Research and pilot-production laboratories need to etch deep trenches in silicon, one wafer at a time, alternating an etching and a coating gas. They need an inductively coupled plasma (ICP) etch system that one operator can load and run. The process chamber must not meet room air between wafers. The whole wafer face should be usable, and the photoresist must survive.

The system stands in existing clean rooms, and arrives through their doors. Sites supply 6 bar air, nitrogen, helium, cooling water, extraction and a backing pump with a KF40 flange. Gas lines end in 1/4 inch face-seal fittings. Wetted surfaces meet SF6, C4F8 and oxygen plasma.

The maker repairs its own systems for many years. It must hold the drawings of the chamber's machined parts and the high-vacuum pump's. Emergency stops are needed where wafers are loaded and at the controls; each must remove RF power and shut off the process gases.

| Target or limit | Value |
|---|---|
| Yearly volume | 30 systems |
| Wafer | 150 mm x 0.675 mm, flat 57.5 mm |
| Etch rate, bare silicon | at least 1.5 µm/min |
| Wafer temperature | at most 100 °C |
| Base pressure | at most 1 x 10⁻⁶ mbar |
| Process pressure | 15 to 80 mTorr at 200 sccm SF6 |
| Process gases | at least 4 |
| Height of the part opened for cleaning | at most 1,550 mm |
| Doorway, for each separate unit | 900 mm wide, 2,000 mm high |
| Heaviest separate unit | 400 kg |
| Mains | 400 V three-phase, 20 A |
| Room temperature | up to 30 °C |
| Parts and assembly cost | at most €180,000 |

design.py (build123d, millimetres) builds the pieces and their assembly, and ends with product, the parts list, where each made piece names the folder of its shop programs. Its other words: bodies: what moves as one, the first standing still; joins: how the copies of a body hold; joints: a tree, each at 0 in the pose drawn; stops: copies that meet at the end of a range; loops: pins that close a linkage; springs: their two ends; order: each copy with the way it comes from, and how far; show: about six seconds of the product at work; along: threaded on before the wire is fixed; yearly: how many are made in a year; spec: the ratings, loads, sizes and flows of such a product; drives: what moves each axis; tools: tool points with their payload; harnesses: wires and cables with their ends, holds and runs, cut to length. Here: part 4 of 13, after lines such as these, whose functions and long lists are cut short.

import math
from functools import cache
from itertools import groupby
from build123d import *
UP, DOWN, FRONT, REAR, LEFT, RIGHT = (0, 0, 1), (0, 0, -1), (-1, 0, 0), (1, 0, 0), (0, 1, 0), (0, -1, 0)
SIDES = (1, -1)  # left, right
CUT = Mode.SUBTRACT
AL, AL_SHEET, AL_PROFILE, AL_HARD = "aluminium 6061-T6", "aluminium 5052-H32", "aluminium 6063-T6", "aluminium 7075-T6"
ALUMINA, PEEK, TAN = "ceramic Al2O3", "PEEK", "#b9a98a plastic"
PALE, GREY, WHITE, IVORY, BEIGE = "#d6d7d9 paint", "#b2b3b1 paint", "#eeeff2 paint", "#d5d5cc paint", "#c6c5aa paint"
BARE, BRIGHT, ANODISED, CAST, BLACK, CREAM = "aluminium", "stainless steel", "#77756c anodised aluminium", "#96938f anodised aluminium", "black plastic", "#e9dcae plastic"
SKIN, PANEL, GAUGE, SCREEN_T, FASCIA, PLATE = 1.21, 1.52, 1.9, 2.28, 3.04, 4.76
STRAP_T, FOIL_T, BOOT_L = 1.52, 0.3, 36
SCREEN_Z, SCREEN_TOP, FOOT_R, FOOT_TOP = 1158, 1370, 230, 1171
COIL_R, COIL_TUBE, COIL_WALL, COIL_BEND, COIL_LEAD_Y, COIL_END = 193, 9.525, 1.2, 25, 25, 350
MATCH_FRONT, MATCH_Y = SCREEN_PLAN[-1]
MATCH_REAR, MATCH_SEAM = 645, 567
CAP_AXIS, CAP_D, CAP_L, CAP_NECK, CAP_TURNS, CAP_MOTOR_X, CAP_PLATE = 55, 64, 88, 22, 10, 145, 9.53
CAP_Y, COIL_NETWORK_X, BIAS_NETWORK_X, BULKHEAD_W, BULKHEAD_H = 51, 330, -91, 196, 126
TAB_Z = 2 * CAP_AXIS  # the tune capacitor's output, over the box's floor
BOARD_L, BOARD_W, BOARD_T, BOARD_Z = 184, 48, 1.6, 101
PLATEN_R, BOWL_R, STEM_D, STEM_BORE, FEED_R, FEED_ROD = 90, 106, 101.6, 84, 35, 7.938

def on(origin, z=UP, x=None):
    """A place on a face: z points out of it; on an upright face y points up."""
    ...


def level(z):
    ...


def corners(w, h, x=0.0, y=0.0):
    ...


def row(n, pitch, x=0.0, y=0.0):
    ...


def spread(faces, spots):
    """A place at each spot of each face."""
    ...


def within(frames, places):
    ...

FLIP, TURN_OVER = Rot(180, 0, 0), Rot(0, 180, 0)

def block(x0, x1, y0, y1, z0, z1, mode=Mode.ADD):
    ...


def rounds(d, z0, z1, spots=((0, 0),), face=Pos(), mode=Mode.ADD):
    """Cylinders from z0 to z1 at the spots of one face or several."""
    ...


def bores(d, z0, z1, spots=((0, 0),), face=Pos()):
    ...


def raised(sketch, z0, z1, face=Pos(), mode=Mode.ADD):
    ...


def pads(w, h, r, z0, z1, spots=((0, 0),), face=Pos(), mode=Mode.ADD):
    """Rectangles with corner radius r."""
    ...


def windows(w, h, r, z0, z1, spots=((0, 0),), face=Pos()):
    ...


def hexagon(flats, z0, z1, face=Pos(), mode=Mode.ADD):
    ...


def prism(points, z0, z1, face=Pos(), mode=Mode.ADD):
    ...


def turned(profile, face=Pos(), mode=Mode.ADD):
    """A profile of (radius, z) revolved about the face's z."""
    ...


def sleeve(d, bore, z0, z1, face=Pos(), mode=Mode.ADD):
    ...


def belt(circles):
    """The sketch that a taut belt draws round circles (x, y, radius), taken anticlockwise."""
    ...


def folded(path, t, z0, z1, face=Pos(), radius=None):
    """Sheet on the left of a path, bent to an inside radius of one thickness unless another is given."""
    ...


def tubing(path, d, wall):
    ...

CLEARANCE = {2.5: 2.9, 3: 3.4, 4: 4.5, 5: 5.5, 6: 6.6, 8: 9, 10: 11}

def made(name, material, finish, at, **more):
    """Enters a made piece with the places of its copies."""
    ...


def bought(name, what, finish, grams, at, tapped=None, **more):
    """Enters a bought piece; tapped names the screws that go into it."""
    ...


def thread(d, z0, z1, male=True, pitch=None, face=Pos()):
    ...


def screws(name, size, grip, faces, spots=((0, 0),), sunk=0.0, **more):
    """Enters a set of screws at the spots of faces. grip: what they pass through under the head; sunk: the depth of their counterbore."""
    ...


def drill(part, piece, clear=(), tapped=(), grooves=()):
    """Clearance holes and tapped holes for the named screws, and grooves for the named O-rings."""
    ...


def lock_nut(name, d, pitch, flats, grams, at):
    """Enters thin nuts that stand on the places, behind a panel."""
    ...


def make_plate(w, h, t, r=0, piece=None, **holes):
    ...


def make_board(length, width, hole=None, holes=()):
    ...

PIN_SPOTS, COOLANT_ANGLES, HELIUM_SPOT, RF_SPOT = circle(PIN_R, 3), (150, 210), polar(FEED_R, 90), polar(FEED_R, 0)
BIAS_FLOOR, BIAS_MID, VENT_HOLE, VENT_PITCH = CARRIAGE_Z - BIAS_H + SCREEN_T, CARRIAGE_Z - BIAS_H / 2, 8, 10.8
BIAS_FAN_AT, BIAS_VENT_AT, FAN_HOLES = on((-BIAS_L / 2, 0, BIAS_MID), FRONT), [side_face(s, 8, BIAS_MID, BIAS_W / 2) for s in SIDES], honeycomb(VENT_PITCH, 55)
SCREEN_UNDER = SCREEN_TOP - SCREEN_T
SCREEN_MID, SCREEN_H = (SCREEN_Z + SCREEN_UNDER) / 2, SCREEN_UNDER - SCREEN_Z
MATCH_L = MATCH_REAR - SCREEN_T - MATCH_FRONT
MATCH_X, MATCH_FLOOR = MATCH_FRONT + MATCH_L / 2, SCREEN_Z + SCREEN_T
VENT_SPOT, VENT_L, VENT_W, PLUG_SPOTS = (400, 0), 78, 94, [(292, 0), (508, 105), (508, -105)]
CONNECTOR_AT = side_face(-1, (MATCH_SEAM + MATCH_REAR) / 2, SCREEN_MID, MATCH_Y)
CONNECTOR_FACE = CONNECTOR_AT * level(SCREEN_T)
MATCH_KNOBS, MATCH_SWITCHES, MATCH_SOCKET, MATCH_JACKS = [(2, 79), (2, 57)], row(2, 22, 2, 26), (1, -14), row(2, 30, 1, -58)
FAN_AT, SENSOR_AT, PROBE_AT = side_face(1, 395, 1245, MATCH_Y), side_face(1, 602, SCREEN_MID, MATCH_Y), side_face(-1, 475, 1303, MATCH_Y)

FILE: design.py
@made("Match lid", AL_SHEET, PALE, Pos(MATCH_X, 0, SCREEN_UNDER))
def make_match_lid():
    with BuildPart() as p:
        pads(MATCH_L - 0.6, 2 * MATCH_Y, 1, 0, SCREEN_T)
        windows(VENT_L, VENT_W, 2, 0, SCREEN_T, [VENT_SPOT], Pos(-MATCH_X, 0))
        bores(16, 0, SCREEN_T, PLUG_SPOTS, Pos(-MATCH_X, 0))
        drill(p, "Match lid", clear=["Match lid screw", "Lid bar screw", "Vent screw"])
    return p.part


@made("Vent mesh", AL_SHEET, "#8d8b86 paint", Pos(*VENT_SPOT, SCREEN_UNDER - PANEL))
def make_vent_mesh():
    with BuildPart() as p:
        with BuildSketch():
            Rectangle(VENT_L + 26, VENT_W + 26)
            with GridLocations(7, 7, 11, 13):
                Circle(2.5, mode=CUT)
        extrude(amount=PANEL)
        drill(p, "Vent mesh", tapped=["Vent screw"])
    return p.part


@bought("Trimmer plug", "blanking plug 16, snap-in", BLACK, 3, spread(level(SCREEN_TOP), PLUG_SPOTS))
def make_trimmer_plug():
    with BuildPart() as p:
        turned([(0, -6), (7.5, -6), (8.5, -SCREEN_T - 0.6), (8.5, -SCREEN_T), (7.9, -SCREEN_T), (7.9, 0), (11, 0), (11, 7, 3), (0, 7)])
    return p.part


@made("Match back", AL_SHEET, WHITE, on((MATCH_REAR - SCREEN_T, 0, (SCREEN_Z + SCREEN_TOP) / 2), REAR))
def make_match_back():
    return make_plate(2 * MATCH_Y, SCREEN_TOP - SCREEN_Z, SCREEN_T, 2, "Match back", clear=["Match back screw"])


@made("Connector plate", AL_SHEET, GREY, CONNECTOR_AT)
def make_connector_plate():
    with BuildPart() as p:
        pads(MATCH_REAR - MATCH_SEAM, SCREEN_H, 1, 0, SCREEN_T)
        for d, spots in ((7, MATCH_KNOBS), (6, MATCH_SWITCHES), (12, MATCH_JACKS)):
            bores(d, 0, SCREEN_T, spots)
        windows(26, 10, 1, 0, SCREEN_T, [MATCH_SOCKET])
        drill(p, "Connector plate", clear=["Connector plate screw"], tapped=["Data socket screw"])
    return p.part


@bought("Match switch", "toggle switch, bush M6 x 0.75", "chrome", 6, spread(CONNECTOR_FACE, MATCH_SWITCHES), threads=[thread(6, 0, -14, pitch=0.75)])
def make_match_switch():
    with BuildPart() as p:
        turned([(0, -14), (3, -14), (3, 6), (1.2, 6), (1.8, 17), (0, 17)])
        hexagon(11, 0, 2.5)
    return p.part


def fan_wheel(face=Pos(), guards=(22,)):
    """The duct, blades and finger guards of a fan 120 x 25."""
    sleeve(114, 44, 0, 25, face, CUT)
    for z in guards:
        for d in (60, 78, 96):
            sleeve(d + 3, d - 3, z, z + 3, face)
        for angle in (45, 135):
            pads(118, 4, 0, z, z + 3, face=face * Rot(0, 0, angle))
    with Locations(*[face * Rot(0, 0, 360 * k / 7) * Pos(37, 0, 11) * Rot(35, 0, 0) for k in range(7)]):
        Box(34, 22, 1.5)


@bought("Match fan", "fan 120 x 25 with finger guard, 24 V 4 W", BLACK, 190, [FAN_AT, BIAS_FAN_AT])
def make_match_fan():
    with BuildPart() as p:
        pads(120, 120, 7, 0, 25)
        fan_wheel()
        drill(p, "Match fan", clear=["Fan screw"])
    return p.part


RF_JACK_AT, N_THREAD, N_PITCH = Pos(0, -82, 28) * Rot(90, 0, 0), 15.88, 1.058


@bought("RF sensor", "RF phase and magnitude detector 13.56 MHz 1500 W, N jack", GREY, 650, SENSOR_AT, tapped="Sensor screw", threads=[thread(N_THREAD, 8, 18, pitch=N_PITCH, face=RF_JACK_AT)])
def make_rf_sensor():
    with BuildPart() as p:
        pads(76, 164, 3, 0, 54)
        sleeve(N_THREAD, 8.1, 0, 18, RF_JACK_AT)  # N jack
        drill(p, "RF sensor", tapped=["Sensor screw"])
    return p.part


# ---------------------------------------------------------------- the two matching networks
# RF comes from the detector to the bracket that carries both capacitors. The load capacitor shunts it to the floor; the tune capacitor passes it on
# to the coil, or through the inductor to the platen. The coil's network, with its padding, matches 0.45 to 5 ohm, the platen's 0.7 to 29 ohm.

CAPACITORS = ["coil tune", "coil load", "bias tune", "bias load"]
NETWORK_AT = [Pos(COIL_NETWORK_X, COIL_LEAD_Y - CAP_Y, MATCH_FLOOR), Pos(BIAS_NETWORK_X, 0, BIAS_FLOOR)]
CAP_AT = spread(NETWORK_AT, [(0, s * CAP_Y) for s in SIDES])
CAP_SHAFT_AT, BULKHEAD_AT = within(CAP_AT, on((0, 0, CAP_AXIS), REAR)), within(NETWORK_AT, on((CAP_MOTOR_X, 0, 0), REAR))
COUPLING_X, COUPLING_L, COUPLING_D, MOTOR_FACE = 112, 28, 18, CAP_MOTOR_X + CAP_PLATE
STRAP_W, STRAP_FOOT, STRAP_HOLE, FLANGE_HOLES = 30, 24, 16, row(2, 44)
STRAP_AT = [place * Rot(0, 0, 180 if "tune" in name else 0) for name, place in zip(CAPACITORS, CAP_SHAFT_AT)]
STAND_OFF_H, STAND_OFF_Y, FEED_POST_H = 25, 22, TAB_Z - 16
STAND_OFFS = [(106, s * STAND_OFF_Y) for s in SIDES]
STAND_OFF_AT = spread(NETWORK_AT, STAND_OFFS)
EARTH_STRAP_AT, DETECTOR_AT = Pos(282, -COIL_LEAD_Y, MATCH_FLOOR), NETWORK_AT[1] * Pos(126, 80)
BOARD_AT, BOARD_HOLES, LEAD_HOLE = within(BULKHEAD_AT, Pos(0, BOARD_Z, CAP_PLATE)), corners(BOARD_L - 10, BOARD_W - 10), (80, 18)
BOARD_POST, BOARD_POST_AT = (8, 12), (-16, 19)  # backs the board where its plugs are pushed on
GEAR_MOTOR = "gear motor 37 mm, 24 V 3 W, 100:1, 30 rpm, with ten-turn potentiometer"

screws("Capacitor screw", "ISO7045 M4x10", FASCIA, within(CAP_SHAFT_AT, level(CAP_L + FASCIA)), FLANGE_HOLES)
screws("Bracket screw", "ISO7045 M4x10", FASCIA, within(STAND_OFF_AT, level(STAND_OFF_H + FASCIA)))
screws("Motor plate screw", "ISO7045 M4x10", SCREEN_T, within(CAP_AT, level(-SCREEN_T) * FLIP), [(CAP_MOTOR_X + CAP_PLATE / 2, 0)])
screws("Match motor screw", "ISO4762 M3x16", CAP_PLATE, within(CAP_SHAFT_AT, level(CAP_MOTOR_X) * FLIP), row(2, 30))
screws("Coupling screw", "ISO4026 M4x6", 0, within(CAP_AT, Pos(COUPLING_X + COUPLING_L / 2, 0, CAP_AXIS + COUPLING_D / 2)), row(2, 16))
screws("Strap screw", "ISO7045 M6x8", STRAP_T, within(STRAP_AT, level(-STRAP_T) * FLIP))
screws("Earthing screw", "ISO7045 M4x10", STRAP_T, within(CAP_AT[1::2], Pos(-STRAP_HOLE, 0, STRAP_T)) + [EARTH_STRAP_AT * Pos(0, -34, STRAP_T)])


def make_capacitor():
    """The shaft screws one set of rings into the other, through a bellows that carries the current: nothing slides in its way."""
    r, waist = CAP_D / 2, CAP_D / 2 - 2
    with BuildPart() as p:
        turned([(0, 0), (r, 0, 3), (r, 16), (waist, 16), (waist, 52), (r, 52), (r, CAP_L, 3), (CAP_NECK / 2, CAP_L), (CAP_NECK / 2, COUPLING_X - 4), (3.03, COUPLING_X - 4), (3.03, CAP_L), (0, CAP_L)])
        bores(6, 0, 10)
        bores(4, CAP_L - 10, CAP_L, FLANGE_HOLES)
    return p.part


def make_capacitor_shaft():
    with BuildPart() as p:
        rounds(6, CAP_L, COUPLING_X + 10)
    return p.part


CAP_THREADS = [thread(6, 0, 10, False), *[thread(4, CAP_L, CAP_L - 10, False, face=Pos(*hole)) for hole in FLANGE_HOLES]]
for duty, rating, shafts in (("Tune", "50 to 500 pF 8 kV", CAP_SHAFT_AT[::2]), ("Load", "200 to 2000 pF 3 kV", CAP_SHAFT_AT[1::2])):
    sold_as = f"variable vacuum capacitor {rating} 60 A, {CAP_TURNS} turns between stops"
    bought(f"{duty} capacitor", sold_as, "silver", 640, shafts, threads=CAP_THREADS)(make_capacitor)
    bought(f"{duty} capacitor shaft", sold_as, "steel", 10, shafts)(make_capacitor_shaft)


@made("Capacitor strap", "copper", "silver", STRAP_AT)
def make_capacitor_strap():
    with BuildPart() as p:
        folded([(0, 12), (0, -CAP_AXIS), (STRAP_FOOT, -CAP_AXIS)], STRAP_T, -STRAP_W / 2, STRAP_W / 2, Rot(0, 90, 0))
        bores(CLEARANCE[6], -STRAP_T, 0)
        bores(CLEARANCE[4], 0, STRAP_T, face=on((0, -CAP_AXIS, -STRAP_HOLE), LEFT))
    return p.part


@made("Capacitor bracket", "copper", "silver", NETWORK_AT)
def make_capacitor_bracket():
    upright, half, foot = on((CAP_L, 0, 0), REAR), CAP_Y + 31, CAP_L + 28
    with BuildPart() as p:
        folded([(CAP_L, CAP_AXIS + 20), (CAP_L, STAND_OFF_H), (foot, STAND_OFF_H)], FASCIA, -half, half, on((0, 0, 0), RIGHT))
        for s in SIDES:
            block(CAP_L, foot, s * 35, s * half, STAND_OFF_H, STAND_OFF_H + 10, CUT)
        bores(CAP_NECK + 1, 0, FASCIA, row(2, 2 * CAP_Y, y=CAP_AXIS), upright)
        bores(60, 0, FASCIA, [(0, INDUCTOR_Z)], upright)  # keeps its distance from the inductor
        drill(p, "Capacitor bracket", clear=["Capacitor screw", "Bracket screw"])
    return p.part


def make_stand_off(d, high):
    with BuildPart() as p:
        turned([(0, -4), (2.5, -4), (2.5, 0), (d / 2, 0, 2), (d / 2, high, 2), (2, high), (2, high - 10), (0, high - 10)])
    return p.part


def stand_off(name, what, finish, grams, at, d, high):
    bought(name, f"{what}, stud M5, tapped M4", finish, grams, at, threads=[thread(5, 0, -4), thread(4, high, high - 10, False)])(lambda: make_stand_off(d, high))


stand_off("Padding capacitor", "ceramic RF power capacitor 500 pF 5 kV 20 A", "#b4452c plastic", 60, STAND_OFF_AT[1], 30, STAND_OFF_H)
stand_off("Bracket post", f"steatite stand-off insulator 14 x {STAND_OFF_H}", "white plastic", 12, STAND_OFF_AT[:1] + STAND_OFF_AT[2:], 14, STAND_OFF_H)
stand_off("Feed post", f"steatite stand-off insulator 16 x {FEED_POST_H}", "white plastic", 52, Pos(*RF_SPOT, BIAS_FLOOR), 16, FEED_POST_H)


@made("Coil earth strap", "copper", "silver", EARTH_STRAP_AT)
def make_coil_earth_strap():
    with BuildPart() as p:
        folded([(-44, 0), (-20, 0), (-20, TAB_Z - STRAP_T), (10, TAB_Z - STRAP_T)], STRAP_T, -15, 15, on((0, 0, 0), REAR))
        bores(CLEARANCE[4], 0, STRAP_T, [(0, -34)])
    return p.part


INDUCTOR_WIRE, INDUCTOR_R, INDUCTOR_TURNS, INDUCTOR_PITCH, INDUCTOR_LEADS = 4, 16, 14, 9, (60, 30)
INDUCTOR_Z = TAB_Z + INDUCTOR_WIRE / 2 - INDUCTOR_R


@made("Bias inductor", "copper", "silver", NETWORK_AT[1] * on((-14, 0, INDUCTOR_Z), REAR, UP))
def make_bias_inductor():
    """1.4 microhenry."""
    length = INDUCTOR_TURNS * INDUCTOR_PITCH
    with BuildPart() as p:
        with BuildLine(mode=Mode.PRIVATE) as path:
            turns = Helix(INDUCTOR_PITCH, length, INDUCTOR_R)
            Line(turns @ 0 - (0, INDUCTOR_LEADS[0]), turns @ 0)
            Line(turns @ 1, turns @ 1 + (0, INDUCTOR_LEADS[1]))
        tubing(path.wire(), INDUCTOR_WIRE, 0)
    return p.part


@bought("Feed socket", "RF socket 8 with louvred contact band and solder lug, stud M4", "silver", 18, Pos(*RF_SPOT, BIAS_FLOOR + TAB_Z), material="brass C360", threads=[thread(4, -16, -23)])
def make_feed_socket():
    with BuildPart() as p:
        rounds(14, -16, 8)
        rounds(4, -23, -16)
        raised(belt([(0, 0, 6), (-13, -24, 7)]), -2, 0)
        turned([(0, -13), (FEED_ROD / 2, -13), (FEED_ROD / 2, 6), (5, 8), (0, 8)], mode=CUT)
    return p.part


@bought("Bias detector", "RF phase and magnitude detector 13.56 MHz 500 W, N bulkhead jack", GREY, 140, DETECTOR_AT, threads=[thread(N_THREAD, 0, -20, pitch=N_PITCH)])
def make_bias_detector():
    with BuildPart() as p:
        pads(30, 38, 2, 0, 30)
        sleeve(N_THREAD, 8.1, -20, 0)  # N jack
    return p.part


lock_nut("Detector nut", N_THREAD, N_PITCH, 19, 5, DETECTOR_AT * level(-SCREEN_T) * FLIP)


@made("Match motor plate", AL, BARE, BULKHEAD_AT)
def make_match_motor_plate():
    """Carries both motors and the board, and screens them from the capacitors."""
    with BuildPart() as p:
        prism([(-BULKHEAD_W / 2, 0), (BULKHEAD_W / 2, 0), (BULKHEAD_W / 2, BULKHEAD_H, 6), (-BULKHEAD_W / 2, BULKHEAD_H, 6)], 0, CAP_PLATE)
        bores(12, 0, CAP_PLATE, row(2, 2 * CAP_Y, y=CAP_AXIS) + [LEAD_HOLE, (STAND_OFF_Y, STAND_OFF_H + 5)])
        windows(BOARD_L - 20, BOARD_W - 3, 7, CAP_PLATE - 4, CAP_PLATE, [(0, BOARD_Z)])  # clears the board's leads
        pads(*BOARD_POST, 3, 0, CAP_PLATE, [(BOARD_POST_AT[0], BOARD_Z + BOARD_POST_AT[1])])
        drill(p, "Match motor plate", clear=["Match motor screw"], tapped=["Motor plate screw", "Match board screw"])
    return p.part


screws("Match board screw", "ISO7045 M3x8", BOARD_T, within(BOARD_AT, level(BOARD_T)), BOARD_HOLES)


@made("Match board", "FR4", "green plastic", BOARD_AT)
def make_match_board():
    """Reads the detector and both potentiometers, drives the motors, and reports to the rack."""
    return make_board(BOARD_L, BOARD_W, 3.2, BOARD_HOLES)


@made("Capacitor coupling", PEEK, TAN, within(CAP_SHAFT_AT, level(COUPLING_X)))
def make_capacitor_coupling():
    with BuildPart() as p:
        sleeve(COUPLING_D, 6.03, 0, COUPLING_L)
        drill(p, "Capacitor coupling", tapped=["Coupling screw"])
    return p.part


@bought("Match motor", GEAR_MOTOR, "zinc steel", 210, within(CAP_SHAFT_AT, level(MOTOR_FACE)), tapped="Match motor screw")
def make_match_motor():
    with BuildPart() as p:
        turned([(3.03, -4), (5.97, -4), (5.97, 0), (18.5, 0), (18.5, 28), (16.5, 28), (16.5, 60), (11, 60), (11, 72), (0, 72), (0, 15), (3.03, 15)])
        drill(p, "Match motor", tapped=["Match motor screw"])
    return p.part
